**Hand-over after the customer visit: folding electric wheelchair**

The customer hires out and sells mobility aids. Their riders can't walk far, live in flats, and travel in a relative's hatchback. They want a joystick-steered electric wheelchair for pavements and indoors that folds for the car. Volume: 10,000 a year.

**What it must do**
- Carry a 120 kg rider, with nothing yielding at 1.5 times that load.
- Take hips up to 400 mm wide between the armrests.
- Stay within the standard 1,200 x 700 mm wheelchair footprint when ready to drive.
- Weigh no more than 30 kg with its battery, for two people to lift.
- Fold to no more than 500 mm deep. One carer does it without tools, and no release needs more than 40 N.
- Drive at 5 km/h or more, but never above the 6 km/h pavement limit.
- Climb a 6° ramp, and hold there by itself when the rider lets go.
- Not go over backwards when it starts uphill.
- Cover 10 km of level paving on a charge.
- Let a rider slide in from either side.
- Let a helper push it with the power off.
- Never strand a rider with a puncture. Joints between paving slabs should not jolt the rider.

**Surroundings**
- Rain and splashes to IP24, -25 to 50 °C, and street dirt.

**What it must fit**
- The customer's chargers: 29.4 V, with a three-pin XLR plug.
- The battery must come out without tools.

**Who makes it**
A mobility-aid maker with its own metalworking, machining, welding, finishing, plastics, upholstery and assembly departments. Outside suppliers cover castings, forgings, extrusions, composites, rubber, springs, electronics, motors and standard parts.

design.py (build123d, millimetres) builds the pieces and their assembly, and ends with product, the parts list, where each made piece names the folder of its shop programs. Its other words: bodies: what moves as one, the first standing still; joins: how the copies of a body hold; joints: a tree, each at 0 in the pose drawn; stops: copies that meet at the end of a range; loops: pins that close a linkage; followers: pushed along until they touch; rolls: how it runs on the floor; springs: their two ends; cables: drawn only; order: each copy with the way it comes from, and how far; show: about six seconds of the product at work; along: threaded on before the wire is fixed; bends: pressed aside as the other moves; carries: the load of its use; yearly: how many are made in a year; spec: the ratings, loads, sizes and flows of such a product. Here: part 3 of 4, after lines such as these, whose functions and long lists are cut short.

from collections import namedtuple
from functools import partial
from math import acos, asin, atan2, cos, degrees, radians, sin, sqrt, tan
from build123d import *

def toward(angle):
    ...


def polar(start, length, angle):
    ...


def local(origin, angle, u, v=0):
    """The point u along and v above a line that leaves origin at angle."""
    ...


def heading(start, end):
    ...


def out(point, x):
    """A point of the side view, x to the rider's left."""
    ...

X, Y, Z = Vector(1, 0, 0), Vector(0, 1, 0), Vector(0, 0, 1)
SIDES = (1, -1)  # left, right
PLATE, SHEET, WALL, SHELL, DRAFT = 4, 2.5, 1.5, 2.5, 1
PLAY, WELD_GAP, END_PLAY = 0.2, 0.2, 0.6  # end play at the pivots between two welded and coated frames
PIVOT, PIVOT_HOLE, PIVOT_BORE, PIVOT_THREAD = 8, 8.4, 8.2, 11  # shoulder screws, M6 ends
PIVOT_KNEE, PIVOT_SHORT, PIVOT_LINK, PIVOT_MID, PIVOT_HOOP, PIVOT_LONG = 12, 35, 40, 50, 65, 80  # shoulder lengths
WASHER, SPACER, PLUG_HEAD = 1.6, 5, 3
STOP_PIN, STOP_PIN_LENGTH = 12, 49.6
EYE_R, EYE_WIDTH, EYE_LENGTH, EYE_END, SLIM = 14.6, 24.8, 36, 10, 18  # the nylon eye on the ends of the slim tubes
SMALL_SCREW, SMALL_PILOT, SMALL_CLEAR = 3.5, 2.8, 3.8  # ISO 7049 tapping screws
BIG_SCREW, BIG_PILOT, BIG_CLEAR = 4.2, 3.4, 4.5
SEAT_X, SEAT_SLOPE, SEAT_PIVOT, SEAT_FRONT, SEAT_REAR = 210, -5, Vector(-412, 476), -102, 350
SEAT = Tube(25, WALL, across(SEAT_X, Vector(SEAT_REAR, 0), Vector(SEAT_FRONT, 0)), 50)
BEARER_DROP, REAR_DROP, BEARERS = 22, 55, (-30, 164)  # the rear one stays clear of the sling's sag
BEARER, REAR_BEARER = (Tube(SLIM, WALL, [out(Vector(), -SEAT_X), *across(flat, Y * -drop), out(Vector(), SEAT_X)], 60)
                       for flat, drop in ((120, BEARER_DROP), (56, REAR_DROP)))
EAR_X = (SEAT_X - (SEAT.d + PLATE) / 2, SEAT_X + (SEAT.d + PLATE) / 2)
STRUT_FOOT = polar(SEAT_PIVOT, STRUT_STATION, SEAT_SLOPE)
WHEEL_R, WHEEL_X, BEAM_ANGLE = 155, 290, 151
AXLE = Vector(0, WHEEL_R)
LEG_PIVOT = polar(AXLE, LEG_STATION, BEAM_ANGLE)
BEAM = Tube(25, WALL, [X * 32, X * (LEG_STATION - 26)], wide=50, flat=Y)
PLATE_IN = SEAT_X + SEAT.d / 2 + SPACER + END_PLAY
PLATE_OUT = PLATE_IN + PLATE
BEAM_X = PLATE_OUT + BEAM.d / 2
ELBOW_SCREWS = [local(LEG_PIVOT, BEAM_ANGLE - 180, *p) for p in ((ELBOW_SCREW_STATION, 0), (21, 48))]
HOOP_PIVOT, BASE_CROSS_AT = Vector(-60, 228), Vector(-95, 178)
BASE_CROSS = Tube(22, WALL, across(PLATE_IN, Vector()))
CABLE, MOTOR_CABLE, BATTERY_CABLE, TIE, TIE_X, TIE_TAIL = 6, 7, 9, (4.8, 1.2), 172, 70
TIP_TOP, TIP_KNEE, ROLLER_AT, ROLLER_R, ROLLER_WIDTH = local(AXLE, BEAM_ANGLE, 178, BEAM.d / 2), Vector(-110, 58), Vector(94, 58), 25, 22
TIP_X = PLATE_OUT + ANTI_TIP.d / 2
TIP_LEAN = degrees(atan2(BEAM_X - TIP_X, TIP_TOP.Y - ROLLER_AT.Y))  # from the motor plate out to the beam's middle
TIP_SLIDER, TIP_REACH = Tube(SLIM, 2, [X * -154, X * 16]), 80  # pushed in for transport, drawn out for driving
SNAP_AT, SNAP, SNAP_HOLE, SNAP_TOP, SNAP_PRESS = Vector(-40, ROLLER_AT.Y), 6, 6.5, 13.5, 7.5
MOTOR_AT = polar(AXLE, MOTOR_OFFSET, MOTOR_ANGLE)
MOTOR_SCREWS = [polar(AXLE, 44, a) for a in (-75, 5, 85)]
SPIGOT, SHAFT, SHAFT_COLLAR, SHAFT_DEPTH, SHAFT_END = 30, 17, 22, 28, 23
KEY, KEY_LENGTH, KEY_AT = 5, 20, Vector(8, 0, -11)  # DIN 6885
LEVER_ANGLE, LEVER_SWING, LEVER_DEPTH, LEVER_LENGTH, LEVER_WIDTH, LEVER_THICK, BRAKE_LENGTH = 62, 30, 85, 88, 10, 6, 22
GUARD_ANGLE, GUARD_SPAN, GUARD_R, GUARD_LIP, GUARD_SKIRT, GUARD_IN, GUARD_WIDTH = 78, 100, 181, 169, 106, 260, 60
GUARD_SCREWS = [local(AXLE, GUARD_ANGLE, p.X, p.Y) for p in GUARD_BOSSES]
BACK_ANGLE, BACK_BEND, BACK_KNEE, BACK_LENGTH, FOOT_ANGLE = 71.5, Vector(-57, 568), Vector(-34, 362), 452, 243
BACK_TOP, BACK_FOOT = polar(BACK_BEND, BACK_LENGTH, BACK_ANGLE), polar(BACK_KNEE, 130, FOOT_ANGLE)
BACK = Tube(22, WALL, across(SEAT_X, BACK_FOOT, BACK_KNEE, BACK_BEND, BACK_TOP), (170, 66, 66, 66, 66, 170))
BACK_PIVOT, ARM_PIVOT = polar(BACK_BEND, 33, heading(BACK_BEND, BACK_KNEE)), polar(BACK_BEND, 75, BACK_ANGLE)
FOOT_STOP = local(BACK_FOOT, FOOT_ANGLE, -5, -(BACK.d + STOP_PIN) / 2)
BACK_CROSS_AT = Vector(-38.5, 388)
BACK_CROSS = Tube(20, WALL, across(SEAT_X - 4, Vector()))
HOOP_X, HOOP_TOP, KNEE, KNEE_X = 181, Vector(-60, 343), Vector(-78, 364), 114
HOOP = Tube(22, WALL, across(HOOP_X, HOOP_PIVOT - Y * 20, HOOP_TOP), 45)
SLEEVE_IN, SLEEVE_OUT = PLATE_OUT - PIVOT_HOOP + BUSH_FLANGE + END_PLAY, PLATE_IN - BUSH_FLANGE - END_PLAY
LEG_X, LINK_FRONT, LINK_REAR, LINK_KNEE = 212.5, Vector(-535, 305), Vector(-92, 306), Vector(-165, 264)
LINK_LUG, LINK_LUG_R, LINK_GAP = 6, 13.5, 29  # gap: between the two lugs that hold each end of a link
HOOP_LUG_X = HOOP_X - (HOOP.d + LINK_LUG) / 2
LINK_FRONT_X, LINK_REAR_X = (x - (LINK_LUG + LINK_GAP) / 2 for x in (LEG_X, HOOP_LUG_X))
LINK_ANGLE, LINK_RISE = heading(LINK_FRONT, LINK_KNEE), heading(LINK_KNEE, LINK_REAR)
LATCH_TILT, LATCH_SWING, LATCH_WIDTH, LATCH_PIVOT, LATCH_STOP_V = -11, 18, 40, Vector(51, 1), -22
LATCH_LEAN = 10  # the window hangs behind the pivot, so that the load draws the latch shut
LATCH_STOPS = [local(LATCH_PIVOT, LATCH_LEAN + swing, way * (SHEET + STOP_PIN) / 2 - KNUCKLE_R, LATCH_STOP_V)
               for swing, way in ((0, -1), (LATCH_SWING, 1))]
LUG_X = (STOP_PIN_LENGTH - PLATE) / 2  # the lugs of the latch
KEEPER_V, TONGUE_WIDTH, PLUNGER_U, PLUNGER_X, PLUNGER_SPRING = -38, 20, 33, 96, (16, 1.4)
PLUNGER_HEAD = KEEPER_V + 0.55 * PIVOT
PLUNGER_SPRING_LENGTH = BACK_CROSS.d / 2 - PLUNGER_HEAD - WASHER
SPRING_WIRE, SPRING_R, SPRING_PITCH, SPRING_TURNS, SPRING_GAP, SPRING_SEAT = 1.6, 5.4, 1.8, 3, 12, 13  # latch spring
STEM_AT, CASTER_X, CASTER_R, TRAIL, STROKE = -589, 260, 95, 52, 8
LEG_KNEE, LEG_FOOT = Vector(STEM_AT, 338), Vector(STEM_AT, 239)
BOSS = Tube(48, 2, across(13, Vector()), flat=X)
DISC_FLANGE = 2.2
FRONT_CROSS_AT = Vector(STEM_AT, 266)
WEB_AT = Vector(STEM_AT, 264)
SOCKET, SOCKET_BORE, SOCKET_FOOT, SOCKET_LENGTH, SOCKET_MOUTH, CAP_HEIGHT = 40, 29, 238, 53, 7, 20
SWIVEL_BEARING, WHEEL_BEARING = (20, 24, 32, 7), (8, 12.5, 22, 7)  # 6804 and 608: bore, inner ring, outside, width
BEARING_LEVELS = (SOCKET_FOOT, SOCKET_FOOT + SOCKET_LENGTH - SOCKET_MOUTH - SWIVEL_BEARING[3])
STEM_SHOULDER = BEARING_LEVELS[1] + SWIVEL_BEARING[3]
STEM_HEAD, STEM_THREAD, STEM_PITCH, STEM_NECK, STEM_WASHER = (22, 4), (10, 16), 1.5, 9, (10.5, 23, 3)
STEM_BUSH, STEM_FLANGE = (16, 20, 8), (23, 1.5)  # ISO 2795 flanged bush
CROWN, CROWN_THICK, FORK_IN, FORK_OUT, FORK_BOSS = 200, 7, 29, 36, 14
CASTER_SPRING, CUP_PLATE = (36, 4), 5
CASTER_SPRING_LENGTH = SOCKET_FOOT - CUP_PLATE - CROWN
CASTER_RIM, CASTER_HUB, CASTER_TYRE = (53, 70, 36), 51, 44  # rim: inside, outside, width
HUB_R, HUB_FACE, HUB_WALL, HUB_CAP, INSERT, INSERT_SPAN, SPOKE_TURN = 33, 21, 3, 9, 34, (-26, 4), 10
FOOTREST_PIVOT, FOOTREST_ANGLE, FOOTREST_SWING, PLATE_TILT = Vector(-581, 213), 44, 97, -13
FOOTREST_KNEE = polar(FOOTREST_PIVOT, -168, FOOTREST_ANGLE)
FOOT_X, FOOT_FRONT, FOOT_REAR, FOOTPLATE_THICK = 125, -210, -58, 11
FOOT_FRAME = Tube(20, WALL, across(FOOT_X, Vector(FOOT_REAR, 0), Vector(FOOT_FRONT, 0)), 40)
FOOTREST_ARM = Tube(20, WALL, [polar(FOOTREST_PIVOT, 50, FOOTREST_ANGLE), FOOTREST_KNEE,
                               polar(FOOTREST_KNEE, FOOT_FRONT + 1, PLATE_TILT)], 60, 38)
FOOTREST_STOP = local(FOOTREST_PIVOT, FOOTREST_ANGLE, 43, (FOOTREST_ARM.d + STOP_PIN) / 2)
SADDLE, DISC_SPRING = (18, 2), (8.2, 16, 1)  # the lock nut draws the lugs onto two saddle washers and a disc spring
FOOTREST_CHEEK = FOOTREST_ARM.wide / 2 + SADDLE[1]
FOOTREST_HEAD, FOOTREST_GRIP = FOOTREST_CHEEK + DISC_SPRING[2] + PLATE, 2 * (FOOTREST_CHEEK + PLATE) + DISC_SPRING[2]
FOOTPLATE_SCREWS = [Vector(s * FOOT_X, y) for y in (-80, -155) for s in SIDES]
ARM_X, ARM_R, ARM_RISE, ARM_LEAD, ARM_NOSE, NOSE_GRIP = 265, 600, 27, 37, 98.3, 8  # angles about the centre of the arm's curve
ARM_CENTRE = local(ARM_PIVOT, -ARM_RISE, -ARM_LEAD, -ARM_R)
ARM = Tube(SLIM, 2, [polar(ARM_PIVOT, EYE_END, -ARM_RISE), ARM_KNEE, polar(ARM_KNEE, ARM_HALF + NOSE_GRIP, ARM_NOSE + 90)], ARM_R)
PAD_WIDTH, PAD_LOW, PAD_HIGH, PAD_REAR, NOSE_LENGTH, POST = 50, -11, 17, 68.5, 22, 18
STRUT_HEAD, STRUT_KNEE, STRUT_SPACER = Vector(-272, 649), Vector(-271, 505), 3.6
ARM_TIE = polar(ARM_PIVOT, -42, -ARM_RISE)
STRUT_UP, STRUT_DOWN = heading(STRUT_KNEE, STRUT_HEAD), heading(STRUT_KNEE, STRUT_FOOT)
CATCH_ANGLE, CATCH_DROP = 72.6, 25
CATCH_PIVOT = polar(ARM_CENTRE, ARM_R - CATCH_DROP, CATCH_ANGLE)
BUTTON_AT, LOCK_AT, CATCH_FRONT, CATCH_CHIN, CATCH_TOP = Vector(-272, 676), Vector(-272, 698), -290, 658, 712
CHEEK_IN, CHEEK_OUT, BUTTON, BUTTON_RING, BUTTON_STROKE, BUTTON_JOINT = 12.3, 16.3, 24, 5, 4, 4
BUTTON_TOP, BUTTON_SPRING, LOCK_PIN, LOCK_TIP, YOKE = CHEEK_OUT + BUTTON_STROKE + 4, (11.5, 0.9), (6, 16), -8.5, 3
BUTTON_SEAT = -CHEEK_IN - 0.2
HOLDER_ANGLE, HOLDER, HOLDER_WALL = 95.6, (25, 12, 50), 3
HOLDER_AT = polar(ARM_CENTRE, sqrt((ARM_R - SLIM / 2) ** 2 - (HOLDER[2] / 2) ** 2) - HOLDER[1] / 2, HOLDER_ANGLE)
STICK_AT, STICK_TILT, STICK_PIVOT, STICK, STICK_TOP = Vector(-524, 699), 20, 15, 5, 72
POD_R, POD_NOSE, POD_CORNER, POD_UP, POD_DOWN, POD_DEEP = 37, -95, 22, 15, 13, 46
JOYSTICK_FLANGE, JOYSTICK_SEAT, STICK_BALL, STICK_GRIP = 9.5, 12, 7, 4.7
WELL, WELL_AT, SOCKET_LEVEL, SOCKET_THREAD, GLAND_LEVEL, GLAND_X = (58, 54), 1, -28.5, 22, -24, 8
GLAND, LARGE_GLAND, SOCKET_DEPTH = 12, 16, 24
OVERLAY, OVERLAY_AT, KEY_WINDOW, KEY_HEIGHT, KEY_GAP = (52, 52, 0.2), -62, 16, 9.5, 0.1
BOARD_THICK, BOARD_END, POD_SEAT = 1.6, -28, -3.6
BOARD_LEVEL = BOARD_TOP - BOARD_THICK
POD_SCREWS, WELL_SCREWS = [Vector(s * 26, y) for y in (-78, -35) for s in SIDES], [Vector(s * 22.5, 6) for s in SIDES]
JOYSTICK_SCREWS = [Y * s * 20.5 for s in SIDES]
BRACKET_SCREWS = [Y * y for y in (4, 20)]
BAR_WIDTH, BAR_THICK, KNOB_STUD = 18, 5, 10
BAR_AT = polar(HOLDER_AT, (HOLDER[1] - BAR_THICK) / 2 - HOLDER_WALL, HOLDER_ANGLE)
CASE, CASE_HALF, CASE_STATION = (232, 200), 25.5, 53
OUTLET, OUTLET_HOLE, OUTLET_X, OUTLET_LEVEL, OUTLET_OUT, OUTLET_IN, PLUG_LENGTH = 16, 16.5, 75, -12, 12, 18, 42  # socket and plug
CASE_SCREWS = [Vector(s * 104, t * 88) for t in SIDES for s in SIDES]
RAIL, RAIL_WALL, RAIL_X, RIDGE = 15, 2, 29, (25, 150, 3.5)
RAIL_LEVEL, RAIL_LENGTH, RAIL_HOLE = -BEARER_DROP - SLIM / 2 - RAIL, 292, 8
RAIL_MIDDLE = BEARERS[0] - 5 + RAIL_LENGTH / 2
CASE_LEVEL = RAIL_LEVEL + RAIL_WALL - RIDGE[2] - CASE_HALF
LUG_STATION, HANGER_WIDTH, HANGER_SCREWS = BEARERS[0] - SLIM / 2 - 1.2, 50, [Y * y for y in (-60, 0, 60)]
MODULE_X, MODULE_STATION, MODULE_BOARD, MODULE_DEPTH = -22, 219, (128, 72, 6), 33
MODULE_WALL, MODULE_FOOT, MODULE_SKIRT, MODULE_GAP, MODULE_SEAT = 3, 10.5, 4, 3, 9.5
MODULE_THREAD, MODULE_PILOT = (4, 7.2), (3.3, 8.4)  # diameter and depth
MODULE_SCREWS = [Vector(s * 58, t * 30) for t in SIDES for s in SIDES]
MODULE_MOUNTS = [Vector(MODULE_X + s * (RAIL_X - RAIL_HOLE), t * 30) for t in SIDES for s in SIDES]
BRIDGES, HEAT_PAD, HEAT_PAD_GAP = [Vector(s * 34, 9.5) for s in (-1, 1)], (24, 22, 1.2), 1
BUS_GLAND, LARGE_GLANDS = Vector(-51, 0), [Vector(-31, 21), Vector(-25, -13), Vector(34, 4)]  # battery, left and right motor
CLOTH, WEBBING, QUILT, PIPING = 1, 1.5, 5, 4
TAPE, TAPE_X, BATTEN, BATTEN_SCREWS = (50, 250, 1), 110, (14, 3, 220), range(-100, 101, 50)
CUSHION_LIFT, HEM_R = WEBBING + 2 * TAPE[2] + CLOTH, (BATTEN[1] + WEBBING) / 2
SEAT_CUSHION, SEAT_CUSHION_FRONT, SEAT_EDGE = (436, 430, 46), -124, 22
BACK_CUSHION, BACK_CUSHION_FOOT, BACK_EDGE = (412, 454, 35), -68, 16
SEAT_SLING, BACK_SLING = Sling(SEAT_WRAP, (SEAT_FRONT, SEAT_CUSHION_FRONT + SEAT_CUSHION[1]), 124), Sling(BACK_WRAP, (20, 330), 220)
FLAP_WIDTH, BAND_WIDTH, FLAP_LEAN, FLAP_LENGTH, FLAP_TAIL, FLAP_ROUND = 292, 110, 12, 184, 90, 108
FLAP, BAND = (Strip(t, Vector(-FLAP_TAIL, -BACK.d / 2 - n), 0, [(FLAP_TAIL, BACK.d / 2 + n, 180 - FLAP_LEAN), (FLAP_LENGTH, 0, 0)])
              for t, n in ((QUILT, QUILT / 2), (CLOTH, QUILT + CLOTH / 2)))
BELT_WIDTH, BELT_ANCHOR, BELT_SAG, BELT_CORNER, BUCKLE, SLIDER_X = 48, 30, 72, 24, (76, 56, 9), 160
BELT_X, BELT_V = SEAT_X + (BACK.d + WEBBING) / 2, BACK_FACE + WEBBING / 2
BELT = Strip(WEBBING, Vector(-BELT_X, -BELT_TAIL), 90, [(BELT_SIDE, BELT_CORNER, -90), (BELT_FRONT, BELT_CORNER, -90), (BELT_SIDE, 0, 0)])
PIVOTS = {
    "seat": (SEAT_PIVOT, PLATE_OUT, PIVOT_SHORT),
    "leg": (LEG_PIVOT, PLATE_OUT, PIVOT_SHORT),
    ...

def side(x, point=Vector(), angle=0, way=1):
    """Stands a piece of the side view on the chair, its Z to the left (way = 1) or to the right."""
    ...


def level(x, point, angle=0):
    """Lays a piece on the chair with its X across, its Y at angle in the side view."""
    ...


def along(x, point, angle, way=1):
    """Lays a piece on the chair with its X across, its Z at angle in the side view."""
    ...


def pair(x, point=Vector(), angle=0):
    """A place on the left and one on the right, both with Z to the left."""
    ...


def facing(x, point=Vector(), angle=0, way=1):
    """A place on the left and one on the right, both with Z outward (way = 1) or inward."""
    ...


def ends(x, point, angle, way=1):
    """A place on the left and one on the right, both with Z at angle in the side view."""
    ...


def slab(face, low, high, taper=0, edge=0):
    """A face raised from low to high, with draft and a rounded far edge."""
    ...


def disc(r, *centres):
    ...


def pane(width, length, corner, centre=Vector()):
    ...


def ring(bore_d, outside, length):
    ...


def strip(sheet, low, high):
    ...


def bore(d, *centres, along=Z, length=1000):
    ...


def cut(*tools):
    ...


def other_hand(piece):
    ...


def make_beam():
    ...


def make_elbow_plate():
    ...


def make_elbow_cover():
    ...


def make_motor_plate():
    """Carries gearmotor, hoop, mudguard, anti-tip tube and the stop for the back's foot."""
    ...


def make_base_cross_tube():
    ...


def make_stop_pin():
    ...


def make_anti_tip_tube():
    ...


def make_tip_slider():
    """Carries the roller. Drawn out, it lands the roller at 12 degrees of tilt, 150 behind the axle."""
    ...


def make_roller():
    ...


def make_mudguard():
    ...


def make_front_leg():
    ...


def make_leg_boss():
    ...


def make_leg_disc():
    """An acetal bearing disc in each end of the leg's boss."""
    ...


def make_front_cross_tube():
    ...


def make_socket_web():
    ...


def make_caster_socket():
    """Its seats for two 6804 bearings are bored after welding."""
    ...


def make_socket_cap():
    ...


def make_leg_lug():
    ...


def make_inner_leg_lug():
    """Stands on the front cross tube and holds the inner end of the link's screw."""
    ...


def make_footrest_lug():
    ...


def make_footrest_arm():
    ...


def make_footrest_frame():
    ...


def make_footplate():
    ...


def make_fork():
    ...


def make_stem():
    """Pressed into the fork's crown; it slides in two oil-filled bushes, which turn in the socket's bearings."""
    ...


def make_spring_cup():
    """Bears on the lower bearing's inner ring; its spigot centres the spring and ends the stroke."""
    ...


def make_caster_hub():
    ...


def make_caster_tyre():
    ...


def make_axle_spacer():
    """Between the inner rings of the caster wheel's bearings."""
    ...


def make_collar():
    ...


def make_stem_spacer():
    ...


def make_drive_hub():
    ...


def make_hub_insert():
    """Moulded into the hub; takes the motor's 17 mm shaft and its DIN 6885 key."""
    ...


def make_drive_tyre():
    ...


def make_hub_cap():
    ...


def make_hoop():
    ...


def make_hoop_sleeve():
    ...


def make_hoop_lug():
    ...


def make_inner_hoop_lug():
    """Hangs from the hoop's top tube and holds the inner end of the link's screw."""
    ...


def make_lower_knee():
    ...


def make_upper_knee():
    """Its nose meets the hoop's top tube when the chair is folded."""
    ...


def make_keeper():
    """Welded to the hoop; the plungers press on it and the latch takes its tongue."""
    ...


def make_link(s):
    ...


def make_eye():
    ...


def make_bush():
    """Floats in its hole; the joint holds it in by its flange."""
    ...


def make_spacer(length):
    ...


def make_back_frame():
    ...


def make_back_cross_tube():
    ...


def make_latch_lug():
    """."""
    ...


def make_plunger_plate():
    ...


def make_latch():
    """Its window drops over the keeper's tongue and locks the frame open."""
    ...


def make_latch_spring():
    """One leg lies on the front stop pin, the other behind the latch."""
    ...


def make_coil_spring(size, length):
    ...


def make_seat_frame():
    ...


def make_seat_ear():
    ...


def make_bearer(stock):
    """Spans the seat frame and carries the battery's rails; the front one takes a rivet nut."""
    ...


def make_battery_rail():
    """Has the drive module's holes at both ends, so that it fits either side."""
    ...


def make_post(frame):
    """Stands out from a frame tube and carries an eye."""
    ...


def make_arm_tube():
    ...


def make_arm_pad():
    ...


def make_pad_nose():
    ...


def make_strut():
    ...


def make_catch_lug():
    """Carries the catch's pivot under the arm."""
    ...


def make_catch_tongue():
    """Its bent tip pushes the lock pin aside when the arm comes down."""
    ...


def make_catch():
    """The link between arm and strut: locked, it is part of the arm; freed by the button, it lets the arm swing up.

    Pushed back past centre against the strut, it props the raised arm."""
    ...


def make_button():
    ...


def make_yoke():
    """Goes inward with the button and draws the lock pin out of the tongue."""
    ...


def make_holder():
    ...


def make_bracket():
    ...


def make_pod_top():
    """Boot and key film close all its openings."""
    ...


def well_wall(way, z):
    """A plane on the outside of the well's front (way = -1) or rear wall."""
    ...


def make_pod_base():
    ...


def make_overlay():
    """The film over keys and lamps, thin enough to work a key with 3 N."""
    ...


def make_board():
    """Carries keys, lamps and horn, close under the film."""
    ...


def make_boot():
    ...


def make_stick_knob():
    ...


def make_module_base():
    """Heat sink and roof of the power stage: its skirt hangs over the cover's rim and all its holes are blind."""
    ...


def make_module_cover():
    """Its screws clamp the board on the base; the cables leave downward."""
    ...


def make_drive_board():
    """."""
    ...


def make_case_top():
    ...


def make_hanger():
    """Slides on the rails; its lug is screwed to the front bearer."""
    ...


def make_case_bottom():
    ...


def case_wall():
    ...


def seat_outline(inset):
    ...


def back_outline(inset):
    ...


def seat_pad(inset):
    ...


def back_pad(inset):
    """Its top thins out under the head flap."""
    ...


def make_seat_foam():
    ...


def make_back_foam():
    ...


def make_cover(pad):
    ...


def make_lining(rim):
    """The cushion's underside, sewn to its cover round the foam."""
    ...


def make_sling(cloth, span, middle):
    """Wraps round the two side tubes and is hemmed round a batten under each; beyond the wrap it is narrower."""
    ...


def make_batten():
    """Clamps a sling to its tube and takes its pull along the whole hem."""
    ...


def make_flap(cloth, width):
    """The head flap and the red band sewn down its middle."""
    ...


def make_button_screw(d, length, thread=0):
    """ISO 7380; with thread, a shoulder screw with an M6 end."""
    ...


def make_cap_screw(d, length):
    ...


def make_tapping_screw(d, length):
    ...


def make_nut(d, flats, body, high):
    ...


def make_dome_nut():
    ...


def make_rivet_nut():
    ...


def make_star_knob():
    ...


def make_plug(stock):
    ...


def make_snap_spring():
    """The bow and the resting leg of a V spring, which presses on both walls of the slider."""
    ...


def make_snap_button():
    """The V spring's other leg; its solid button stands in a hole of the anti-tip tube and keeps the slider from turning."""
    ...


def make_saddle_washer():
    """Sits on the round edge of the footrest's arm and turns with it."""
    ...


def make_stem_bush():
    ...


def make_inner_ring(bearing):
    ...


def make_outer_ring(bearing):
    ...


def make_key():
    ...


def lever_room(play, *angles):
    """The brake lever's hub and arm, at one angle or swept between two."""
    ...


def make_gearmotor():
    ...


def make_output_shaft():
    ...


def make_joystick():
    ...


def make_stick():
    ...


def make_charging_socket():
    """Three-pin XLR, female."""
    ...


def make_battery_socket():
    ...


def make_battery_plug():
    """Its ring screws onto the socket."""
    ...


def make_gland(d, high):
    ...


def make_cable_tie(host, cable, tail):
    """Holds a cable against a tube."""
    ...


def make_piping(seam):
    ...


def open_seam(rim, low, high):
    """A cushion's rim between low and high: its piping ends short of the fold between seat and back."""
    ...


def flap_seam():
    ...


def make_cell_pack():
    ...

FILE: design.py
def make_lap_belt():
    radius = (BELT_X**2 + BELT_SAG**2) / (2 * BELT_SAG)
    centre = Pos(0, BELT_V, BELT_ANCHOR - BELT_SAG + radius) * Rot(-90, 0, 0)
    with BuildPart() as belt:
        add(strip(BELT, -radius, radius))
        add(centre * Pos(0, 0, -100) * ring(2 * radius - BELT_WIDTH, 2 * radius + BELT_WIDTH, 120), mode=Mode.INTERSECT)
        split(bisect_by=Plane.XY.offset(BELT_ANCHOR + BELT_WIDTH / 2), keep=Keep.BOTTOM)
        bore(6.4, Z * BELT_ANCHOR, along=X)
        with Locations(centre):
            add(slab(pane(*BUCKLE[:2], 8, Y * radius), 0, BUCKLE[2], edge=3))
            cut(slab(pane(BUCKLE[0] / 3, 2 * BUCKLE[1], 1, Y * radius), 2, BUCKLE[2] - 2))
            with Locations(*[Rot(0, 0, s * degrees(asin(SLIDER_X / radius))) for s in SIDES]):
                add(slab(pane(32, BUCKLE[1], 4, Y * radius) - pane(22, BELT_WIDTH - 2, 1, Y * radius), 0, 4))
    return belt.part


# Places on the chair
def seat_spot(u, v=0):
    return local(SEAT_PIVOT, SEAT_SLOPE, u, v)


def latch_spot(u, v):
    return local(BACK_CROSS_AT, LATCH_TILT, u, v)


def foot_spot(u, v=0):
    return local(FOOTREST_KNEE, PLATE_TILT, u, v)


def casters(z, turn=0):
    return [Pos(s * CASTER_X, STEM_AT, z) * Rot(turn, 0, 0) for s in SIDES]


def plungers(v, turn=0):
    return [level(s * PLUNGER_X, latch_spot(PLUNGER_U, v), LATCH_TILT + turn) for s in SIDES]


def flanking(x, half, point, way=1):
    """On each side of the chair, both faces of what is centred at x, with Z away from it (way = 1) or into it."""
    return [place for s in SIDES for place in facing(x + s * half, point, 0, s * way)]


def heads(x, points, way=1):
    return [place for point in points for place in facing(x, point, 0, way)]


def over(origin, points, z):
    return [origin * Pos(out(point, z)) for point in points]

def under(origin, points, z):
    return [place * DOWN for place in over(origin, points, z)]


def hems(start, angle, sling, v):
    """The middle of a sling's two hems, v above their outer layer."""
    return [along(s * SEAT_X, local(start, angle, sling.middle, sling.cloth.start.Y + v), angle) for s in SIDES]


def tapes(z):
    """Two under the seat cushion and two behind the back cushion."""
    return [pad * Pos(s * TAPE_X, y, z - CLOTH) for pad, y in ((SEAT_PAD, 210), (BACK_PAD, 243)) for s in SIDES]


def pivot_screws(length):
    return [place for at, x, shoulder in PIVOTS.values() if shoulder == length for place in facing(x, at)]


def pivot_ends(beyond):
    """Where the shoulders end: the pairs, then footrest and latch."""
    pairs = [place for at, x, shoulder in PIVOTS.values() for place in facing(x - shoulder - beyond, at, 0, -1)]
    return pairs + [side(x - grip - beyond, at, 0, -1) for at, x, grip in SINGLE_PIVOTS]


BELT_AT = polar(BACK_BEND, BELT_ANCHOR, BACK_ANGLE)
CASTER_AXLE, LATCH_AXIS = Vector(STEM_AT + TRAIL, CASTER_R), latch_spot(LATCH_PIVOT.X, LATCH_PIVOT.Y)
SINGLE_PIVOTS = [(FOOTREST_PIVOT, FOOTREST_HEAD, FOOTREST_GRIP), (LATCH_AXIS, PIVOT_MID / 2, PIVOT_MID)]
ROLLER_X, LOCK_ANGLE, DOWN = TIP_X - PIVOT_MID / 2, heading(BUTTON_AT, LOCK_AT), Rot(180, 0, 0)
POD = level(-ARM_X, STICK_AT)
BATTERY = level(0, seat_spot(CASE_STATION, CASE_LEVEL), SEAT_SLOPE)
MODULE = level(MODULE_X, seat_spot(MODULE_STATION, RAIL_LEVEL - MODULE_FOOT), SEAT_SLOPE) * Rot(0, 180, 0)
TREAD = level(0, foot_spot(0, FOOT_FRAME.d / 2), PLATE_TILT)
SEAT_PAD = level(0, seat_spot(SEAT_CUSHION_FRONT, SEAT.d / 2 + CUSHION_LIFT), SEAT_SLOPE)
BACK_PAD = level(0, local(BACK_BEND, BACK_ANGLE, BACK_CUSHION_FOOT, BACK.d / 2 + CUSHION_LIFT), BACK_ANGLE)
FLAP_FACE = level(0, local(BACK_TOP, BACK_ANGLE - FLAP_LEAN, FLAP_ROUND - FLAP_LENGTH, (BACK.d + QUILT) / 2), BACK_ANGLE - FLAP_LEAN)

SOCKET_WALL, OUTLET_WALL = POD * well_wall(-1, SOCKET_LEVEL).location, BATTERY * case_wall().location
GLAND_WALLS = [POD * well_wall(1, GLAND_LEVEL).location, *over(MODULE, [BUS_GLAND], MODULE_DEPTH)]
LARGE_GLAND_WALLS, INSIDE = over(MODULE, LARGE_GLANDS, MODULE_DEPTH), Pos(Z * -SHELL) * DOWN
SLINGS = ((SEAT_PIVOT, SEAT_SLOPE, SEAT_SLING), (BACK_BEND, BACK_ANGLE, BACK_SLING))

STOP_PINS = pair(PLATE_OUT - STOP_PIN_LENGTH / 2, FOOT_STOP) + [side(FOOTREST_HEAD - FOOTREST_GRIP / 2, FOOTREST_STOP)]

STOP_PINS += [side(0, latch_spot(p.X, p.Y)) for p in LATCH_STOPS]
EYES = pair(LINK_FRONT_X, LINK_FRONT, LINK_ANGLE) + pair(LINK_REAR_X, LINK_REAR, LINK_RISE + 180)
EYES += pair(ARM_X, ARM_PIVOT, 180 - ARM_RISE) + pair(ARM_X, STRUT_FOOT, STRUT_DOWN + 180)
BUSHES = facing(SLEEVE_OUT, HOOP_PIVOT) + facing(SLEEVE_IN, HOOP_PIVOT, 0, -1) + flanking(SEAT_X,
        BACK.d / 2, BACK_PIVOT) + plungers(BACK_CROSS.d / 2 + SHEET)
NYLON_WASHERS = facing(EAR_X[1] + PLATE / 2, BACK_PIVOT) + facing(KNEE_X - WASHER / 2, KNEE) + facing(ARM_X + EYE_WIDTH / 2, ARM_PIVOT)
NYLON_WASHERS += flanking(LINK_FRONT_X, EYE_WIDTH / 2, LINK_FRONT) + flanking(LINK_REAR_X, EYE_WIDTH / 2, LINK_REAR)
MIDDLE_SCREWS = pivot_screws(PIVOT_MID) + [side(x, at) for at, x, _ in SINGLE_PIVOTS]
BIG_SCREWS = [hem * Pos(Z * u) * Rot(90, 0, 0) for sling in SLINGS for hem in hems(*sling, -WEBBING / 2) for u in BATTEN_SCREWS]
BIG_SCREWS += under(POD, BRACKET_SCREWS, -POD_DEEP - BAR_THICK)
SMALL_SCREWS = heads(PLATE_IN, ELBOW_SCREWS, -1) + under(POD, POD_SCREWS + WELL_SCREWS, POD_SEAT)
SMALL_SCREWS += under(BATTERY, CASE_SCREWS, -SHELL)
STAR_KNOBS = [level(-ARM_X, polar(BAR_AT, -BAR_THICK / 2 - KNOB_STUD, HOLDER_ANGLE), HOLDER_ANGLE + 90),
              along(0, seat_spot(LUG_STATION - SHEET, -BEARER_DROP), SEAT_SLOPE, -1)]
MIDDLE_PLUGS = ends(SEAT_X, BACK_FOOT, FOOT_ANGLE) + ends(HOOP_X, HOOP.path[0], -90)
LARGE_PLUGS = ends(SEAT_X, seat_spot(SEAT_REAR), SEAT_SLOPE) + ends(LEG_X, LEG_FOOT, -90)

if __name__ == "__main__":
    elbow_cover, catch, gearmotor = make_elbow_cover(), make_catch(), make_gearmotor()
    each = lambda piece, places: [place * piece for place in places]
    assembly = Compound(children=[
        *each(make_beam(), facing(BEAM_X, AXLE, BEAM_ANGLE)),  # Beam
        *each(make_elbow_plate(), pair(PLATE_IN + PLATE / 2, LEG_PIVOT)),  # Elbow plate
        side(PLATE_OUT, LEG_PIVOT) * elbow_cover,  # Left elbow cover-1
        side(-PLATE_OUT, LEG_PIVOT) * other_hand(elbow_cover),  # Right elbow cover-1
        *each(make_motor_plate(), pair(PLATE_IN + PLATE / 2, AXLE)),  # Motor plate
        side(0, BASE_CROSS_AT) * make_base_cross_tube(),  # Base cross tube-1
        *each(make_stop_pin(), STOP_PINS),  # Stop pin
        *each(make_anti_tip_tube(), [side(s * TIP_X, ROLLER_AT) * Rot(s * TIP_LEAN, 0, 0) for s in SIDES]),  # Anti-tip tube
        *each(make_tip_slider(), facing(TIP_X, ROLLER_AT)),  # Anti-tip slider
        *each(make_roller(), pair(ROLLER_X, ROLLER_AT)),  # Roller
        *each(make_mudguard(), facing(GUARD_IN, AXLE, GUARD_ANGLE)),  # Mudguard
        *each(make_front_leg(), pair(LEG_X, LEG_PIVOT)),  # Front leg
        *each(make_leg_boss(), pair(LEG_X, LEG_PIVOT)),  # Leg boss
        *each(make_leg_disc(), flanking(LEG_X, BOSS.path[1].Z + DISC_FLANGE, LEG_PIVOT, -1)),  # Leg disc
        side(0, FRONT_CROSS_AT) * make_front_cross_tube(),  # Front cross tube-1
        *each(make_socket_web(), facing(CASTER_X, WEB_AT)),  # Socket web
        *each(make_caster_socket(), casters(SOCKET_FOOT)),  # Caster socket
        *each(make_socket_cap(), casters(SOCKET_FOOT + SOCKET_LENGTH)),  # Socket cap
        *each(make_leg_lug(), pair(LEG_X, LINK_FRONT)),  # Leg lug
        *each(make_inner_leg_lug(), pair(LINK_FRONT_X - (LINK_GAP + PLATE) / 2, LINK_FRONT)),  # Inner leg lug
        *each(make_footrest_lug(), [side(FOOTREST_HEAD - x, FOOTREST_PIVOT) for x in (PLATE / 2, FOOTREST_GRIP - PLATE / 2)]),  # Footrest lug
        side(0, FOOTREST_PIVOT) * make_footrest_arm(),  # Footrest arm-1
        side(0, FOOTREST_KNEE, PLATE_TILT) * make_footrest_frame(),  # Footrest frame-1
        TREAD * make_footplate(),  # Footplate-1
        *each(make_fork(), pair(CASTER_X, Vector(STEM_AT, CROWN))),  # Fork
        *each(make_stem(), casters(CROWN - CROWN_THICK)),  # Stem
        *each(make_spring_cup(), casters(SOCKET_FOOT)),  # Spring cup
        *each(make_coil_spring(CASTER_SPRING, CASTER_SPRING_LENGTH), casters(CROWN)),  # Caster spring
        *each(make_caster_hub(), facing(CASTER_X, CASTER_AXLE, SPOKE_TURN)),  # Caster hub
        *each(make_caster_tyre(), pair(CASTER_X, CASTER_AXLE)),  # Caster tyre
        *each(make_axle_spacer(), pair(CASTER_X, CASTER_AXLE)),  # Axle spacer
        *each(make_collar(), flanking(CASTER_X, CASTER_HUB / 2, CASTER_AXLE)),  # Collar
        *each(make_stem_spacer(), casters(SOCKET_FOOT + SWIVEL_BEARING[3] + STEM_FLANGE[1])),  # Stem spacer
        *each(make_drive_hub(), facing(WHEEL_X, AXLE, SPOKE_TURN)),  # Drive hub
        *each(make_hub_insert(), facing(WHEEL_X, AXLE, SPOKE_TURN)),  # Hub insert
        *each(make_drive_tyre(), facing(WHEEL_X, AXLE, SPOKE_TURN)),  # Drive tyre
        *each(make_hub_cap(), facing(WHEEL_X + HUB_FACE, AXLE)),  # Hub cap
        side(0, HOOP_PIVOT) * make_hoop(),  # Hoop-1
        *each(make_hoop_sleeve(), facing(SLEEVE_IN, HOOP_PIVOT)),  # Hoop sleeve
        *each(make_hoop_lug(), pair(HOOP_LUG_X, LINK_REAR)),  # Hoop lug
        *each(make_inner_hoop_lug(), pair(LINK_REAR_X - (LINK_GAP + PLATE) / 2, LINK_REAR)),  # Inner hoop lug
        *each(make_lower_knee(), pair(KNEE_X + (PLATE + WASHER + END_PLAY) / 2, KNEE)),  # Lower knee
        *each(make_upper_knee(), pair(KNEE_X - (PLATE + WASHER + END_PLAY) / 2, KNEE)),  # Upper knee
        level(0, latch_spot(0, KEEPER_V), LATCH_TILT) * make_keeper(),  # Keeper-1
        side(LINK_FRONT_X, LINK_FRONT) * make_link(1),  # Left link-1
        side(-LINK_FRONT_X, LINK_FRONT) * make_link(-1),  # Right link-1
        *each(make_eye(), EYES),  # Eye
        *each(make_bush(), BUSHES),  # Bush
        *each(make_spacer(SPACER), facing(PLATE_IN - END_PLAY / 2, SEAT_PIVOT, 0, -1)),  # Spacer
        side(0, BACK_PIVOT) * make_back_frame(),  # Back frame-1
        side(0, BACK_CROSS_AT) * make_back_cross_tube(),  # Back cross tube-1
        *each(make_latch_lug(), pair(LUG_X, BACK_CROSS_AT, LATCH_TILT)),  # Latch lug
        *each(make_plunger_plate(), [level(s * PLUNGER_X, latch_spot(0, BACK_CROSS.d / 2), LATCH_TILT) for s in SIDES]),  # Plunger plate
        *each(make_coil_spring(PLUNGER_SPRING, PLUNGER_SPRING_LENGTH), plungers(PLUNGER_HEAD + WASHER)),  # Plunger spring
        side(0, LATCH_AXIS, LATCH_TILT + LATCH_LEAN) * make_latch(),  # Latch-1
        side(0, LATCH_AXIS, LATCH_TILT + LATCH_LEAN) * make_latch_spring(),  # Latch spring-1
        side(0, SEAT_PIVOT, SEAT_SLOPE) * make_seat_frame(),  # Seat frame-1
        *each(make_seat_ear(), pair(EAR_X[0], BACK_PIVOT) + pair(EAR_X[1], BACK_PIVOT)),  # Seat ear
        side(0, seat_spot(BEARERS[0]), SEAT_SLOPE) * make_bearer(BEARER),  # Bearer-1
        side(0, seat_spot(BEARERS[1]), SEAT_SLOPE) * make_bearer(REAR_BEARER),  # Rear bearer-1
        *each(make_battery_rail(), [along(s * RAIL_X, seat_spot(RAIL_MIDDLE, RAIL_LEVEL), SEAT_SLOPE, s) for s in SIDES]),  # Battery rail
        *each(make_post(SEAT), facing(SEAT_X, STRUT_FOOT, SEAT_SLOPE)),  # Strut post
        *each(make_post(BACK), facing(SEAT_X, ARM_PIVOT, BACK_ANGLE)),  # Arm post
        *each(make_arm_tube(), pair(ARM_X, ARM_PIVOT)),  # Arm tube
        *each(make_arm_pad(), pair(ARM_X, ARM_CENTRE, PAD_REAR - 90)),  # Arm pad
        *each(make_pad_nose(), ends(ARM_X, polar(ARM_CENTRE, ARM_R, ARM_NOSE), ARM_NOSE - 90, -1)),  # Pad nose
        *each(make_strut(), pair(ARM_X, STRUT_FOOT)),  # Strut
        *each(make_spacer(STRUT_SPACER), flanking(ARM_X, SLIM / 2, STRUT_HEAD)),  # Strut spacer
        *each(make_catch_lug(), [place for s in SIDES for place in pair(ARM_X + s * (SLIM + SHEET) / 2, CATCH_PIVOT, CATCH_ANGLE)]),  # Catch lug
        *each(make_catch_tongue(), [along(s * (ARM_X - (SLIM + SHEET) / 2), LOCK_AT, 0, -s) for s in SIDES]),  # Catch tongue
        side(ARM_X, CATCH_PIVOT) * catch,  # Left catch-1
        side(-ARM_X, CATCH_PIVOT) * other_hand(catch),  # Right catch-1
        *each(make_button(), facing(ARM_X, BUTTON_AT)),  # Button

        *each(make_coil_spring(BUTTON_SPRING, BUTTON_TOP - SHELL - BUTTON_SEAT), facing(ARM_X + BUTTON_SEAT, BUTTON_AT)),  # Button spring
        *each(make_yoke(), facing(ARM_X, BUTTON_AT, LOCK_ANGLE)),  # Yoke
        level(-ARM_X, HOLDER_AT, HOLDER_ANGLE - 90) * make_holder(),  # Holder-1
        side(-ARM_X, BAR_AT) * make_bracket(),  # Bracket-1
        POD * make_pod_top(),  # Controller top-1
        POD * make_pod_base(),  # Controller base-1
        POD * Pos(0, OVERLAY_AT, POD_UP - OVERLAY[2]) * make_overlay(),  # Key film-1
        POD * Pos(Z * BOARD_LEVEL) * make_board(),  # Board-1
        POD * make_boot(),  # Boot-1
        POD * make_stick_knob(),  # Stick knob-1
        MODULE * make_module_base(),  # Module base-1
        MODULE * make_module_cover(),  # Module cover-1
        MODULE * Pos(Z * MODULE_GAP) * make_drive_board(),  # Drive board-1

        BATTERY * make_case_top(),  # Battery lid-1
        BATTERY * make_case_bottom(),  # Battery tray-1
        side(0, SEAT_PIVOT, SEAT_SLOPE) * make_hanger(),  # Battery hanger-1
        along(0, SEAT_PIVOT, SEAT_SLOPE) * make_sling(*SEAT_SLING),  # Seat sling-1
        along(0, BACK_BEND, BACK_ANGLE) * make_sling(*BACK_SLING),  # Back sling-1
        *each(make_batten(), [hem * Rot(90, 0, 0) for sling in SLINGS for hem in hems(*sling, HEM_R)]),  # Batten
        SEAT_PAD * make_lining(seat_outline),  # Seat lining-1
        BACK_PAD * make_lining(back_outline),  # Back lining-1
        SEAT_PAD * make_seat_foam(),  # Seat foam-1
        SEAT_PAD * make_cover(seat_pad),  # Seat cover-1
        BACK_PAD * make_back_foam(),  # Back foam-1
        BACK_PAD * make_cover(back_pad),  # Back cover-1
        side(0, BACK_TOP, BACK_ANGLE) * make_flap(FLAP, FLAP_WIDTH),  # Head flap-1
        side(0, BACK_TOP, BACK_ANGLE) * make_flap(BAND, BAND_WIDTH),  # Flap band-1
        SEAT_PAD * Pos(Z * 36) * make_piping(open_seam(seat_outline(2.2), 0, SEAT_CUSHION[1] - 45)),  # Seat piping-1
        BACK_PAD * Pos(Z * 20) * Rot(-1.8, 0, 0) * make_piping(open_seam(back_outline(-1.6), 35, 2 * BACK_CUSHION[1])),  # Back piping-1
        FLAP_FACE * make_piping(flap_seam()),  # Flap piping-1
        *each(slab(pane(*TAPE[:2], 2), 0, -TAPE[2]), tapes(0)),  # Loop tape
        *each(slab(pane(*TAPE[:2], 2), 0, -TAPE[2]), tapes(-TAPE[2])),  # Hook tape
        along(0, BACK_BEND, BACK_ANGLE) * make_lap_belt(),  # Lap belt-1
        side(PLATE_IN, AXLE) * gearmotor,  # Left gearmotor-1
        side(-PLATE_IN, AXLE) * other_hand(gearmotor),  # Right gearmotor-1
        *each(make_output_shaft(), facing(WHEEL_X, AXLE, SPOKE_TURN)),  # Output shaft
        *each(lever_room(0, 0), pair(PLATE_IN - LEVER_DEPTH, MOTOR_AT, LEVER_ANGLE)),  # Brake lever
        *each(Pos(KEY_AT) * make_key(), facing(WHEEL_X, AXLE, SPOKE_TURN)),  # Key
        BATTERY * Pos(0, 0, SHELL - CASE_HALF) * make_cell_pack(),  # Cell pack-1
        POD * make_joystick(),  # Joystick-1
        POD * make_stick(),  # Stick-1
        SOCKET_WALL * make_charging_socket(),  # Charging socket-1
        SOCKET_WALL * INSIDE * ring(SOCKET_THREAD, 27, 4),  # Socket nut-1
        OUTLET_WALL * make_battery_socket(),  # Battery socket-1
        OUTLET_WALL * INSIDE * ring(OUTLET, 20, 4),  # Battery socket nut-1
        OUTLET_WALL * make_battery_plug(),  # Battery plug-1
        *each(make_gland(GLAND, 22), GLAND_WALLS),  # Gland
        *each(INSIDE * make_nut(GLAND, 18, 6, 6), GLAND_WALLS),  # Gland nut
        *each(make_gland(LARGE_GLAND, 25), LARGE_GLAND_WALLS),  # Large gland
        *each(INSIDE * ring(LARGE_GLAND, 22, 5), LARGE_GLAND_WALLS),  # Large gland nut
        *each(slab(pane(*HEAT_PAD[:2], 2), 0, HEAT_PAD[2]), over(MODULE, BRIDGES, MODULE_GAP - HEAT_PAD_GAP)),  # Thermal pad
        *each(make_snap_spring(), facing(TIP_X, SNAP_AT, 0, -1)),  # Snap spring
        *each(make_snap_button(), facing(TIP_X, SNAP_AT, 0, -1)),  # Snap button
        *each(make_stem_bush(), casters(SOCKET_FOOT + SWIVEL_BEARING[3]) + casters(BEARING_LEVELS[1], 180)),  # Stem bush
        *each(make_inner_ring(SWIVEL_BEARING), [place for z in BEARING_LEVELS for place in casters(z)]),  # Swivel inner ring
        *each(make_outer_ring(SWIVEL_BEARING), [place for z in BEARING_LEVELS for place in casters(z)]),  # Swivel outer ring
        *each(make_inner_ring(WHEEL_BEARING), flanking(CASTER_X, CASTER_HUB / 2, CASTER_AXLE, -1)),  # Wheel inner ring
        *each(make_outer_ring(WHEEL_BEARING), flanking(CASTER_X, CASTER_HUB / 2, CASTER_AXLE, -1)),  # Wheel outer ring
        *each(make_button_screw(PIVOT, PIVOT_KNEE, PIVOT_THREAD), pivot_screws(PIVOT_KNEE)),  # Knee screw
        *each(make_button_screw(PIVOT, PIVOT_SHORT, PIVOT_THREAD), pivot_screws(PIVOT_SHORT)),  # Short pivot screw
        *each(make_button_screw(PIVOT, PIVOT_LINK, PIVOT_THREAD), pivot_screws(PIVOT_LINK)),  # Link screw
        *each(make_button_screw(PIVOT, PIVOT_MID, PIVOT_THREAD), MIDDLE_SCREWS),  # Middle pivot screw
        *each(make_button_screw(PIVOT, PIVOT_HOOP, PIVOT_THREAD), pivot_screws(PIVOT_HOOP)),  # Hoop screw
        *each(make_button_screw(PIVOT, PIVOT_LONG, PIVOT_THREAD), pivot_screws(PIVOT_LONG)),  # Long pivot screw
        *each(ring(6.4, 12, WASHER), pivot_ends(0) + facing(BELT_X + WEBBING / 2, BELT_AT)),  # Washer
        *each(make_nut(6, 10, 5.2, 7), pivot_ends(WASHER) + facing(SEAT_X - BACK.d / 2, BELT_AT, 0, -1)),  # Lock nut
        *each(ring(8.4, 16, WASHER), NYLON_WASHERS),  # Nylon washer
        *each(make_saddle_washer(), facing(FOOTREST_ARM.wide / 2, FOOTREST_PIVOT, FOOTREST_ANGLE)),  # Saddle washer
        side(FOOTREST_CHEEK, FOOTREST_PIVOT) * ring(*DISC_SPRING),  # Disc spring-1
        *each(make_button_screw(PIVOT, PIVOT_MID, 6), plungers(PLUNGER_HEAD, 180)),  # Plunger
        *each(ring(8.4, 16, WASHER), plungers(PLUNGER_HEAD)),  # Plunger washer
        *each(make_dome_nut(), plungers(PLUNGER_HEAD + PIVOT_MID)),  # Plunger nut
        *each(make_button_screw(8, 85), facing(CASTER_X + FORK_OUT, CASTER_AXLE)),  # Caster axle
        *each(make_nut(8, 13, 6.8, 9.2), facing(CASTER_X - FORK_OUT, CASTER_AXLE, 0, -1)),  # Axle nut
        *each(ring(*STEM_WASHER), casters(STEM_SHOULDER)),  # Stem washer
        *each(make_nut(10, 16, 8.4, 11.4), casters(STEM_SHOULDER + STEM_WASHER[2])),  # Stem nut
        *each(ring(13, 24, 2.5), facing(WHEEL_X + INSERT_SPAN[1], AXLE)),  # Wheel washer
        *each(make_nut(12, 18, 10.8, 14.4), facing(WHEEL_X + INSERT_SPAN[1] + 2.5, AXLE)),  # Wheel nut
        *each(make_cap_screw(6, 16), heads(PLATE_OUT, MOTOR_SCREWS)),  # Thread-locked screw
        *each(make_button_screw(6, 35), facing(BELT_X + WEBBING / 2 + WASHER, BELT_AT)),  # Belt screw
        *each(make_tapping_screw(BIG_SCREW, 16), heads(PLATE_IN, GUARD_SCREWS, -1)),  # Mudguard screw
        *each(make_tapping_screw(BIG_SCREW, 13), BIG_SCREWS),  # Big screw
        *each(make_tapping_screw(BIG_SCREW, 25), over(TREAD, FOOTPLATE_SCREWS, SHELL)),  # Footplate screw
        *each(make_tapping_screw(SMALL_SCREW, 16), SMALL_SCREWS),  # Small screw
        *each(make_tapping_screw(SMALL_SCREW, 9.5), under(POD, JOYSTICK_SCREWS, JOYSTICK_FLANGE)),  # Joystick screw
        *each(make_tapping_screw(BIG_SCREW, 9.5), over(BATTERY, HANGER_SCREWS, CASE_HALF + RIDGE[2] + SHEET)),  # Hanger screw
        *each(make_cap_screw(MODULE_THREAD[0], 12), over(MODULE, MODULE_SCREWS, MODULE_SEAT)),  # Cover screw
        *each(make_cap_screw(MODULE_THREAD[0], 8), under(MODULE, MODULE_MOUNTS, -MODULE_FOOT - RAIL_WALL)),  # Thread-locked module screw
        *each(make_tapping_screw(SMALL_SCREW, 32), facing(ARM_X - CHEEK_OUT - YOKE, BUTTON_AT, 0, -1)),  # Button screw
        *each(slab(disc(LOCK_PIN[0] / 2), 0, LOCK_PIN[1]), facing(ARM_X + LOCK_TIP - LOCK_PIN[1], LOCK_AT)),  # Lock pin
        *each(make_star_knob(), STAR_KNOBS),  # Star knob
        along(0, seat_spot(LUG_STATION, -BEARER_DROP), SEAT_SLOPE) * make_rivet_nut(),  # Rivet nut-1
        side(TIE_X, BASE_CROSS_AT) * make_cable_tie(BASE_CROSS, MOTOR_CABLE, TIE_TAIL),  # Cable tie-1
        along(-ARM_X, ARM_TIE, -ARM_RISE) * Rot(0, 0, 180) * make_cable_tie(ARM, CABLE, 6),  # Arm tie-1

        *each(make_plug(SEAT), LARGE_PLUGS),  # Large plug
        *each(make_plug(BACK), MIDDLE_PLUGS),  # Middle plug
        *each(Rot(0, 0, 90) * make_plug(BEAM), ends(BEAM_X, polar(AXLE, BEAM.path[0].X, BEAM_ANGLE), BEAM_ANGLE - 180)),  # Beam plug
        along(0, FOOTREST_ARM.path[0], FOOTREST_ANGLE) * make_plug(FOOTREST_ARM),  # Footrest plug-1
        *each(make_plug(FOOT_FRAME), ends(FOOT_X, foot_spot(FOOT_REAR), PLATE_TILT)),  # Small plug
        *each(make_plug(TIP_SLIDER), ends(TIP_X, ROLLER_AT + TIP_SLIDER.path[1], 0)),  # Slider plug
    ])


# The product
def on(k, *names):
    """Copies on the left (k = 1) or right (k = 2) side; "Eye/3" is the eye of the third pair."""
    return [f"{name}-{2 * int(n or 1) - 2 + k}" for name, _, n in (text.partition("/") for text in names)]


def both(*names):
    return on(1, *names) + on(2, *names)


def single(*names):
    return [f"{name}-1" for name in names]


def numbered(name, first, last):
    return [f"{name}-{n}" for n in range(first, last + 1)]


def pivot(k, *keys):
    """The shoulder screw, washer and nut of each of these pivots."""
    copies = []
    for key in keys:
        shoulder, n = PIVOTS[key][2], list(PIVOTS).index(key) + 1
        alike = [other for other in PIVOTS if PIVOTS[other][2] == shoulder]
        copies += on(k, f"{SCREWS[shoulder]}/{alike.index(key) + 1}", f"Washer/{n}", f"Lock nut/{n}")
    return copies


def spot(point, x=0):
    return [x, point.X, point.Y]


def made(material, finish, *names):
    return {name: {"folder": name.lower().replace(" ", "_").replace("-", "_"), "material": material, "finish": finish} for name in names}


def thread(male, d, pitch, start, end):
    return {"male": male, "d": d, "pitch": pitch, "from": list(start), "to": list(end)}

def unit(name, material, finish, grams, *threads):
    return {"bought": name, "material": material, "finish": finish, "grams": grams, "threads": list(threads)}


def shoulder_screw(length, end=PIVOT_THREAD):
    return unit(f"button-head shoulder screw {PIVOT} x {length}, M6 x {end} end", "steel", "zinc steel",
                round(6 + 0.4 * length), thread(True, 6, 1, Z * -length, Z * (-length - end)))


def hinge(name, base, point, swing=None, x=0, axis=(1, 0, 0), **more):
    limits = {"range": swing} if swing else {}
    return {"name": name, "type": "hinge", "on": base, "moves": name, "at": spot(point, x), "axis": list(axis), **limits, **more}


def slide(name, base, point, x, axis, travel, **more):
    return {"name": name, "type": "slide", "on": base, "moves": name, "at": spot(point, x), "axis": axis, "range": travel, **more}


def joined(how, host, *copies):
    return [[copy, host, how] for copy in copies]


def seated(copy, start, end):
    """A spring between two seats, each (body, point, x)."""
    return {"copy": copy, "from": [start[0], spot(*start[1:])], "to": [end[0], spot(*end[1:])]}


def leg_tip(angle, turn, length):
    """Where a leg of the latch spring ends."""
    tip = polar(polar(LATCH_PIVOT, SPRING_R, LATCH_LEAN + angle + turn), length, LATCH_LEAN + angle)
    return latch_spot(tip.X, tip.Y)


SCREWS = {PIVOT_KNEE: "Knee screw", PIVOT_SHORT: "Short pivot screw", PIVOT_LINK: "Link screw",
          PIVOT_MID: "Middle pivot screw", PIVOT_HOOP: "Hoop screw", PIVOT_LONG: "Long pivot screw"}
HANDS = ((1, "left", 1), (2, "right", -1))
STEEL, BLACK = "structural steel S355", "#141416 paint"
MOTOR = "suppressed gearmotor 24 V 250 W 3000 rpm 30:1 with 1 N m spring brake, release lever and lever switch"
JOYSTICK = "two-axis Hall joystick 5 V, spring-centred"
PLUNGER_WAY = spot(toward(LATCH_TILT + 90))

pieces = {
    **made(STEEL, BLACK, "Beam", "Motor plate", "Base cross tube", "Anti-tip tube", "Front leg", "Leg boss", "Front cross tube",
           "Socket web", "Caster socket", "Leg lug", "Footrest lug", "Footrest arm", "Footrest frame", "Hoop", "Hoop sleeve", "Hoop lug",
           "Lower knee", "Upper knee", "Keeper", "Left link", "Right link", "Back frame", "Back cross tube", "Latch lug", "Plunger plate",
           "Latch", "Seat frame", "Seat ear", "Bearer", "Battery rail", "Strut post", "Arm post", "Arm tube", "Strut", "Catch lug",
           "Catch tongue", "Holder", "Bracket", "Stop pin", "Battery hanger", "Anti-tip slider", "Rear bearer", "Batten",
           "Inner leg lug", "Inner hoop lug"),
    **made(STEEL, "#e3141e paint", "Elbow plate"),
    **made(STEEL, "zinc steel", "Axle spacer", "Stem spacer", "Collar"),
    **made("bolt steel 23MnB4", "zinc steel", "Stem"),
    **made("sintered steel", "zinc steel", "Hub insert"),
    **made("spring steel", "#e3141e paint", "Caster spring", "Plunger spring"),
    **made("stainless steel 304", "stainless steel", "Button spring", "Latch spring"),
    **made("aluminium A380", BLACK, "Fork", "Module base"),
    **made("PA6-GF30", "#1b1b1d plastic", "Caster hub", "Drive hub", "Eye", "Left catch", "Right catch", "Spring cup", "Hub cap"),
    **made("acetal (POM)", "#1b1b1d plastic", "Bush", "Leg disc"),
    **made("PA6", "#1b1b1d plastic", "Spacer", "Strut spacer", "Roller"),
    **made("PP", "#1b1b1d plastic", "Mudguard", "Footplate", "Socket cap", "Pad nose"),
    **made("ASA", "#e3141e plastic", "Left elbow cover", "Right elbow cover", "Controller top"),
    **made("acetal (POM)", "#e3141e plastic", "Button", "Yoke"),
    **made("ASA", "#1b1b1d plastic", "Controller base"),
    **made("PC-ABS V0", "#303238 plastic", "Battery lid", "Battery tray", "Module cover"),
    **made("rubber NR", "black rubber", "Caster tyre", "Drive tyre"),
    **made("rubber EPDM", "black rubber", "Boot", "Stick knob"),
    **made("foam", "#1b1b1d foam", "Arm pad", "Seat foam", "Back foam"),
    **made("fabric", "#19191b fabric", "Seat sling", "Back sling", "Seat cover", "Back cover", "Seat lining", "Back lining", "Head flap"),
    **made("fabric", "#e3141e fabric", "Flap band"),
    **made("PET", "clear", "Key film"),
    **made("FR4", "green plastic", "Board", "Drive board"),
    **{name: unit(MOTOR, "aluminium", BLACK, 1700, *[thread(False, 6, 1, p - AXLE, p - AXLE - Z * s * 16) for p in MOTOR_SCREWS])
       for name, s in (("Left gearmotor", 1), ("Right gearmotor", -1))},
    "Output shaft": unit(MOTOR, "steel", "steel", 280, thread(True, 12, 1.75, Z * INSERT_SPAN[1], Z * SHAFT_END)),
    "Brake lever": unit(MOTOR, "PA6", "#e3141e plastic", 10),
    "Key": unit(f"parallel key DIN 6885 {KEY} x {KEY} x {KEY_LENGTH}", "steel", "steel", 4),
    "Cell pack": unit("lithium-ion battery pack 7S4P 24 V 12 Ah with protection board, thermistor and 30 A fuse",
                      "PVC", "blue plastic", 1500),
    "Joystick": unit(JOYSTICK, "PA6", "black plastic", 35), "Stick": unit(JOYSTICK, "stainless steel", "stainless steel", 18),
    # the charger is a separate unit that plugs in here
    "Charging socket": unit("three-pin XLR panel socket 24 V 10 A", "PA6", "dark grey plastic",
                            12, thread(True, SOCKET_THREAD, 1, Vector(), Z * -14)),
    "Socket nut": unit(f"ring nut M{SOCKET_THREAD} x 1", "PA6", "black plastic", 1, thread(False, SOCKET_THREAD, 1, Vector(), Z * 4)),
    "Battery socket": unit(f"waterproof two-pole panel socket M{OUTLET}, 24 V 30 A", "PA6", "black plastic", 12,
                           thread(True, OUTLET, 1, Vector(), Z * -OUTLET_IN), thread(True, OUTLET, 1, Z * 3, Z * OUTLET_OUT)),
    "Battery plug": unit(f"waterproof two-pole plug M{OUTLET}, 24 V 30 A", "PA6", "black plastic", 20,
                         thread(False, OUTLET, 1, Z * 4, Z * OUTLET_OUT)),
